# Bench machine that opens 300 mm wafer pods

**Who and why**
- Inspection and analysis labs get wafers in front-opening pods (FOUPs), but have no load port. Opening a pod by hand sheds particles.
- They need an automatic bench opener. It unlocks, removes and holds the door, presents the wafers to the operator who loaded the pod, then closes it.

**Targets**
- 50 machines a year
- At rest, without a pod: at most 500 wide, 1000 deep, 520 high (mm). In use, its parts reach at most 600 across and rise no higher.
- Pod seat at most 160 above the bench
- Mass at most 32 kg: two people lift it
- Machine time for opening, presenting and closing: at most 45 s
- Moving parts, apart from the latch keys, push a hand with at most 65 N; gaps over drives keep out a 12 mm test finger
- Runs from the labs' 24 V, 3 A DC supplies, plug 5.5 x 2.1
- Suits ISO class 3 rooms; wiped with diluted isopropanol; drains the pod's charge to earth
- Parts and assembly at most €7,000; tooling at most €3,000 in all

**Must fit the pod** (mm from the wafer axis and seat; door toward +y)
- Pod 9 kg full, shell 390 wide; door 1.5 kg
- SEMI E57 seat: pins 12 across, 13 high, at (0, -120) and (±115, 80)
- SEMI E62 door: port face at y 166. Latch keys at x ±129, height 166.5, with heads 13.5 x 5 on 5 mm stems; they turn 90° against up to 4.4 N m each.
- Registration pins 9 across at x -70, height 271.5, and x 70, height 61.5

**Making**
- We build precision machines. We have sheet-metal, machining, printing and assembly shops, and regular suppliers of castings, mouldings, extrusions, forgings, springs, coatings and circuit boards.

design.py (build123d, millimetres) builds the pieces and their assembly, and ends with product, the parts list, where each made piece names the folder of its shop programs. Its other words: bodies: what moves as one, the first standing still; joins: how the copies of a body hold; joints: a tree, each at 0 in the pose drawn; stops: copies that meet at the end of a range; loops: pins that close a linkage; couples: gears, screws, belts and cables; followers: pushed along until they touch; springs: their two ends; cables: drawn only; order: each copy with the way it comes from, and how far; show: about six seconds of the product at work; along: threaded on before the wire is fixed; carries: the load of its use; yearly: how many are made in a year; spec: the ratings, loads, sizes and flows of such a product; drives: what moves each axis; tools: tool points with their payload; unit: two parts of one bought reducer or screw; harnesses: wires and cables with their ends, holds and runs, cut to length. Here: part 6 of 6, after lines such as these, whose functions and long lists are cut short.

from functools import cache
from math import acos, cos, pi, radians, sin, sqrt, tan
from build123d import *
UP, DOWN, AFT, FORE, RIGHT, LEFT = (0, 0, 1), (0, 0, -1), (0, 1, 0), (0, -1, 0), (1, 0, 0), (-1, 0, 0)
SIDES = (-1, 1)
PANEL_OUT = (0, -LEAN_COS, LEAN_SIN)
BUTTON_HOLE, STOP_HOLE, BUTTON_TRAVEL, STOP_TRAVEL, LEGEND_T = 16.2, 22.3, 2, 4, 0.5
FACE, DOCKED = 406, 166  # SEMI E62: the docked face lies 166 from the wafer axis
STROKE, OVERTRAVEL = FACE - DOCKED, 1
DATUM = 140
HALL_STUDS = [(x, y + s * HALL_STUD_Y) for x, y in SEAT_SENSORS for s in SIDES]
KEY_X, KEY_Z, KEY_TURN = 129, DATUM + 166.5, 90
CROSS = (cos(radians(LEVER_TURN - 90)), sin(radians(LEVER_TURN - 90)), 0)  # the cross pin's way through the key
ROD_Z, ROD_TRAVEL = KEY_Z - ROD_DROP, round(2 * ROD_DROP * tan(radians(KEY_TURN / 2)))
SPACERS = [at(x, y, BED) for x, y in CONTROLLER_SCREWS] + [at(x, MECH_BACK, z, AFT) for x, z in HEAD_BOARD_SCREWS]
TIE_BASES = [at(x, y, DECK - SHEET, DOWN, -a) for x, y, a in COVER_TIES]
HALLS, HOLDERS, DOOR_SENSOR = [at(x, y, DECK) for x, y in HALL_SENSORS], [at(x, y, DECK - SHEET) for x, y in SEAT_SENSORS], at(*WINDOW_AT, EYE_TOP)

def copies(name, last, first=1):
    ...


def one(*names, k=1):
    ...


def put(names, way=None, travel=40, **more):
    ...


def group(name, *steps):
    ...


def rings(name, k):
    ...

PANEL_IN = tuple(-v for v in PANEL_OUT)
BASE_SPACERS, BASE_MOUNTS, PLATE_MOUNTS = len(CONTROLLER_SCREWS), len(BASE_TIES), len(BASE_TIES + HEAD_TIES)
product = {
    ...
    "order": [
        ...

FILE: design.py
        put("Chain bracket-1", UP), put(copies("Bracket screw", 2), UP), put(one("Energy chain", "Chain end"), UP, 20), put(copies("Chain screw", 4), UP), put(copies("Chain nut", 2), DOWN, 15),
        put(copies("Board spacer", BASE_SPACERS), UP), put("Controller board-1", UP, 110), put(copies("Board screw", BASE_SPACERS), UP),

        group("table bearing", put("Spindle-1"), put(rings("Table bearing", 1), DOWN), put("Spindle cap-1", DOWN), put(copies("Spindle cap screw", 4), DOWN)),
        group("clamp ring", put("Clamp ring-1"), put(copies("Detent dowel", 2), UP)),
        put("Pedestal-1", UP), put(copies("Pedestal screw", 4), UP, 70), put("@table bearing", UP), put("@clamp ring", UP, 60), put(copies("Clamp ring screw", 6), UP, 60),
        put("Ground wiper-1", UP), put(copies("Wiper screw", 2), UP),
        group("home sensor", put("Hall sensor-7"), put("Barrel nut-7", UP), put("Home sensor arm-1", UP), put("Barrel nut-8", UP)),
        put("Detent block-1", UP), put(one("Detent body", "Detent ball"), AFT), put("@home sensor", UP), put(copies("Detent screw", 2), UP),
        group("table pulley", put("Table pulley-1"), put("Table dowel-1", UP), put("Belt flange-1", DOWN), put(copies("Belt flange screw", 4), DOWN)),
        group("hub", put("Table hub-1"), put("Hub dowel-1", UP)),
        put("@table pulley", UP), put("@hub", UP), put(copies("Hub screw", 4), UP),
        put(copies("Motor pillar", 2), UP), put(copies("Pillar screw", 4), DOWN),
        group("table drive", put("Motor shelf-1"), put(one("Table motor case", "Table motor shaft"), DOWN), put(copies("Table motor screw", 4), UP), put(one("Slip hub", "Table motor pulley"), UP), put("Pulley set screw-1", RIGHT)),
        put("@table drive", UP, 110), put("Table belt-1", in_place="wound"), put(copies("Shelf washer", 4), UP), put(copies("Shelf screw", 4), UP),  # both belts are endless, and are slipped on while their motors are loose

        put(copies("Stepper driver", 2), UP), put(copies("Driver screw", 4), UP),
        group("door sensor", put("Door sensor bracket-1"), put("Door sensor-1", RIGHT), put(copies("Door sensor screw", 2), LEFT)),
        group("inlet", put("Inlet bracket-1"), put(copies("Clinch nut", 7, 5), FORE), put("Ground stud-1", AFT), put("Ground nut-1", FORE), put("Earth washer-1", AFT), put("Earth screw-1", AFT),
              put(one("Supply jack", "Power switch", "Fuse holder"), AFT), put(["Lock nut-2", "Fuse holder nut-1"], FORE)),
        group("index sensor", put("Index bracket-1"), put("Slot sensor-7", LEFT), put(copies("Sensor screw", 14, 13), LEFT), put(copies("Index nut", 2), RIGHT)),
        put("@door sensor", UP), put("@inlet", UP), put("@index sensor", RIGHT, 20), put(copies("Bracket screw", 8, 3), UP), put("Ground nut-2", FORE, 15),

        group("floor", put("Head floor-1"), put(copies("Cheek dowel", 4), UP)),
        put(copies("Leg shim", 2), UP), put("@floor", UP), put(copies("Floor washer", 4), UP), put(copies("Floor screw", 4), UP), put(copies("Cheek", 2), UP), put(copies("Cheek screw", 4), UP),
        *[group(f"key housing {k}", put(f"Key housing-{k}"), put(rings("Key bearing", 2 * k - 1), FORE), put(rings("Key bearing", 2 * k), AFT)) for k in (1, 2)],
        group("key rod", put("Key rod-1"), put(copies("Rod dowel", 2), AFT), put(copies("Roller", 2), FORE), put(copies("Roller pin", 2), FORE)),
        *[group(f"support {k}", put(f"Screw support-{k}"), put(rings("Support bearing", k), (-s, 0, 0)), put(f"Stop screw-{k}", (s, 0, 0)), put(f"Stop screw nut-{k}", (-s, 0, 0))) for k, s in enumerate(SIDES, 1)],
        group("key screw", put("Nut carriage-1"), put(one("Key lead screw", "Key nut"), LEFT, 120), put(copies("Key nut screw", 2), LEFT), put("Key screw shim-1", RIGHT), put("@support 1", LEFT), put("@support 2", RIGHT, 50),
              put("Key pulley-1", RIGHT), put("Pulley set screw-2", AFT)),
        group("key motor", put("Key motor bracket-1"), put(one("Key motor case", "Key motor shaft"), LEFT), put(copies("Key motor screw", 4), RIGHT), put("Key pulley-2", RIGHT), put("Pulley set screw-3", AFT)),
        *[group(f"lever {k}", put(f"Key lever-{k}"), put(one("Limiter flange", "Limiter hub", k=k), AFT), put(copies("Limiter screw", 3 * k, 3 * k - 2), FORE)) for k in (1, 2)],
        group("upper contact", put("Contact block-1"), put("Slot sensor-10", RIGHT), put(copies("Sensor screw", 20, 19), RIGHT)),
        group("lower contact", put("Contact block-2"), put("Slot sensor-5", LEFT), put(copies("Sensor screw", 10, 9), LEFT)),
        group("mechanism", put("Mechanism plate-1"), put(copies("Mechanism dowel", 2), FORE), put(copies("Support dowel", 2) + copies("Rail pin", 2), AFT),
              put("@key housing 1", FORE), put("@key housing 2", FORE), put(copies("Housing screw", 6), AFT), put(copies("Latch key", 2), FORE, 90),
              put(copies("Registration pin", 2), FORE), put(copies("Registration washer", 2), AFT), put(copies("Registration screw", 2), AFT),
              put("Key rail-1", AFT), put(copies("Key rail screw", 7), AFT), put("Key block-2", path=[(-120, 0, 0), (0, 30, 0)]), put("Key block-1", path=[(-40, 0, 0), (0, 30, 0)]),
              put("@lever 1", AFT, 50), put("@lever 2", AFT, 50), put(copies("Cross pin", 2), (-CROSS[0], 0, CROSS[1]), 25),
              put(copies("Slot sensor", 4, 3) + copies("Slot sensor", 9, 8), AFT), put(copies("Sensor screw", 8, 5) + copies("Sensor screw", 18, 15), AFT),
              put(copies("Key flag", 2), AFT), put(copies("Key flag screw", 2), AFT), put("@key rod", AFT, 50), put(copies("Rod screw", 8), AFT),
              put("@key screw", AFT, 60), put(copies("Support screw", 4), FORE), put(copies("Nut carriage screw", 2), AFT),
              put("@key motor", AFT, 60), put("Key belt-1", in_place="wound"), put(copies("Support washer", 2), FORE), put(copies("Support screw", 6, 5), FORE),
              put("@upper contact", AFT), put("@lower contact", AFT), put(copies("Contact block screw", 4), FORE),
              put(copies("Board spacer", len(SPACERS), BASE_SPACERS + 1), AFT), put("Head board-1", AFT), put(copies("Board screw", len(SPACERS), BASE_SPACERS + 1), AFT),
              put(copies("Tie mount", PLATE_MOUNTS, BASE_MOUNTS + 1), AFT), put(copies("Tie mount screw", PLATE_MOUNTS, BASE_MOUNTS + 1), AFT)),
        put("@mechanism", AFT, 120), put(copies("Mechanism screw", 4), AFT),

        group("strap", put("Seam strap-1"), put(copies("Clinch nut", 2), RIGHT), put(copies("Clinch nut", 4, 3), LEFT)),
        group("front cover", put("Front cover-1"), put("@strap", AFT), put(copies("Sensor stud", len(HALL_STUDS)), UP), put(copies("Sensor holder", len(HOLDERS)), DOWN), put(copies("Sensor nut", len(HALL_STUDS)), DOWN),
              put(copies("Hall sensor", len(HOLDERS)), DOWN), put(copies("Barrel nut", len(HOLDERS)), DOWN),
              *[put(one("Button body", "Button lens", k=k), PANEL_OUT) for k in (1, 2, 3)], put(copies("Button nut", 3), PANEL_IN),
              put("Stop legend-1", PANEL_OUT), put(one("Stop body", "Stop mushroom"), PANEL_OUT, 50), put("Stop nut-1", PANEL_IN, 50), put(copies("Tie base", len(TIE_BASES)), DOWN, 15)),
        put("@front cover", UP, 140),

        *[group(f"plunger {k}", put(f"Seat plunger-{k}"), put(f"Plunger magnet-{k}", DOWN)) for k in (1, 2, 3)],
        group("pod plate", put("Pod plate-1"), put(copies("Kinematic pin", 3), UP), put(copies("Pin screw", 3), DOWN), *[put(f"@plunger {k}", DOWN) for k in (1, 2, 3)], put(copies("Plunger spring", 3), DOWN),
              put(copies("Plunger housing", 3) + ["Home block-1"], DOWN), put(copies("Under screw", 5), DOWN), put("Home magnet-1", DOWN),
              put("Pod guide-1", LEFT), put(copies("Guide washer", 3), LEFT), put(copies("Guide screw", 3), LEFT),
              put("Pod guide-2", RIGHT), put(copies("Guide washer", 6, 4), RIGHT), put(copies("Guide screw", 6, 4), RIGHT), put(copies("Pod lip", 2), AFT), put(copies("Lip screw", 4), AFT)),
        put("@pod plate", UP), put(copies("Pod plate screw", 4), UP),

        # With the table in its home notch, the open head is now set to a gauge on the kinematic pins, by its shims and floor screws.
        *[group(name, put(f"Door pad-{k}"), put(f"Pad tail-{k}", AFT)) for k, name in enumerate(("upper pad", "lower pad"), 1)],
        put(copies("Registration spring", 2), FORE), put("@upper pad", FORE, 70), put("@lower pad", FORE, 70), put("Face plate-1", FORE), put(copies("Face screw", 6), FORE),
        group("rear cover", put("Rear cover-1"), put(copies("Deck rib", 2), DOWN), put("Deck window-1", DOWN)),
        put("@rear cover", AFT, 520), put(copies("Inlet screw", 2), AFT),
        put(copies("Cover screw", 5) + copies("Seam screw", 2), LEFT), put(copies("Cover screw", 10, 6) + copies("Seam screw", 4, 3), RIGHT), put("Cover screw-11", FORE), put("Cover screw-12", AFT),
        group("hood", put("Hood-1"), put("Hood back-1", AFT), put("Status lamp-1", UP)),
        put("@hood", UP, 300), put(copies("Hood screw", 2), LEFT), put(copies("Hood screw", 4, 3), RIGHT),
    ],
    "show": [
        {"move": {"button 1": BUTTON_TRAVEL}, "seconds": 0.15},
        {"move": {"button 1": 0}, "seconds": 0.15},
        {"move": {"head": STROKE}, "seconds": 1.4},
        {"move": {"key rod": ROD_TRAVEL}, "seconds": 0.9},
        {"move": {"head": 0}, "seconds": 1.4},
        {"move": {"table": 180}, "seconds": 1.4},
        {"move": {"table": 0}, "seconds": 1.2},
    ],
    "spec": {
        "size": [889, 406, 457], "grams": 27000,
        "volts": 24, "watts": 72, "wafer": 300, "range_c": [15, 30],
        "mates": [["Pod plate-1", "load port", (0, 0, DATUM), UP], ["Face plate-1", "port door", (0, FACE, KEY_Z), FORE]],
        "work": [{"drive": "key rod", "by": "motor", "out": "lever 1", "travel": KEY_TURN, "newtons": 4400, "rated": 360}],
        # The head bears a push of 100 N. The pod has no latch: its weight holds it against 13 N empty and 35 N full, of which the door pads take 3.8. The head only sets the door into its frame,
        # and the door's own latches draw it onto its seal as the keys turn. A box whose door must be pressed home is beyond this machine.
        "loads": [{"on": "Face plate-1", "newtons": 100, "way": AFT, "at": (0, FACE, KEY_Z)}],
    },
}
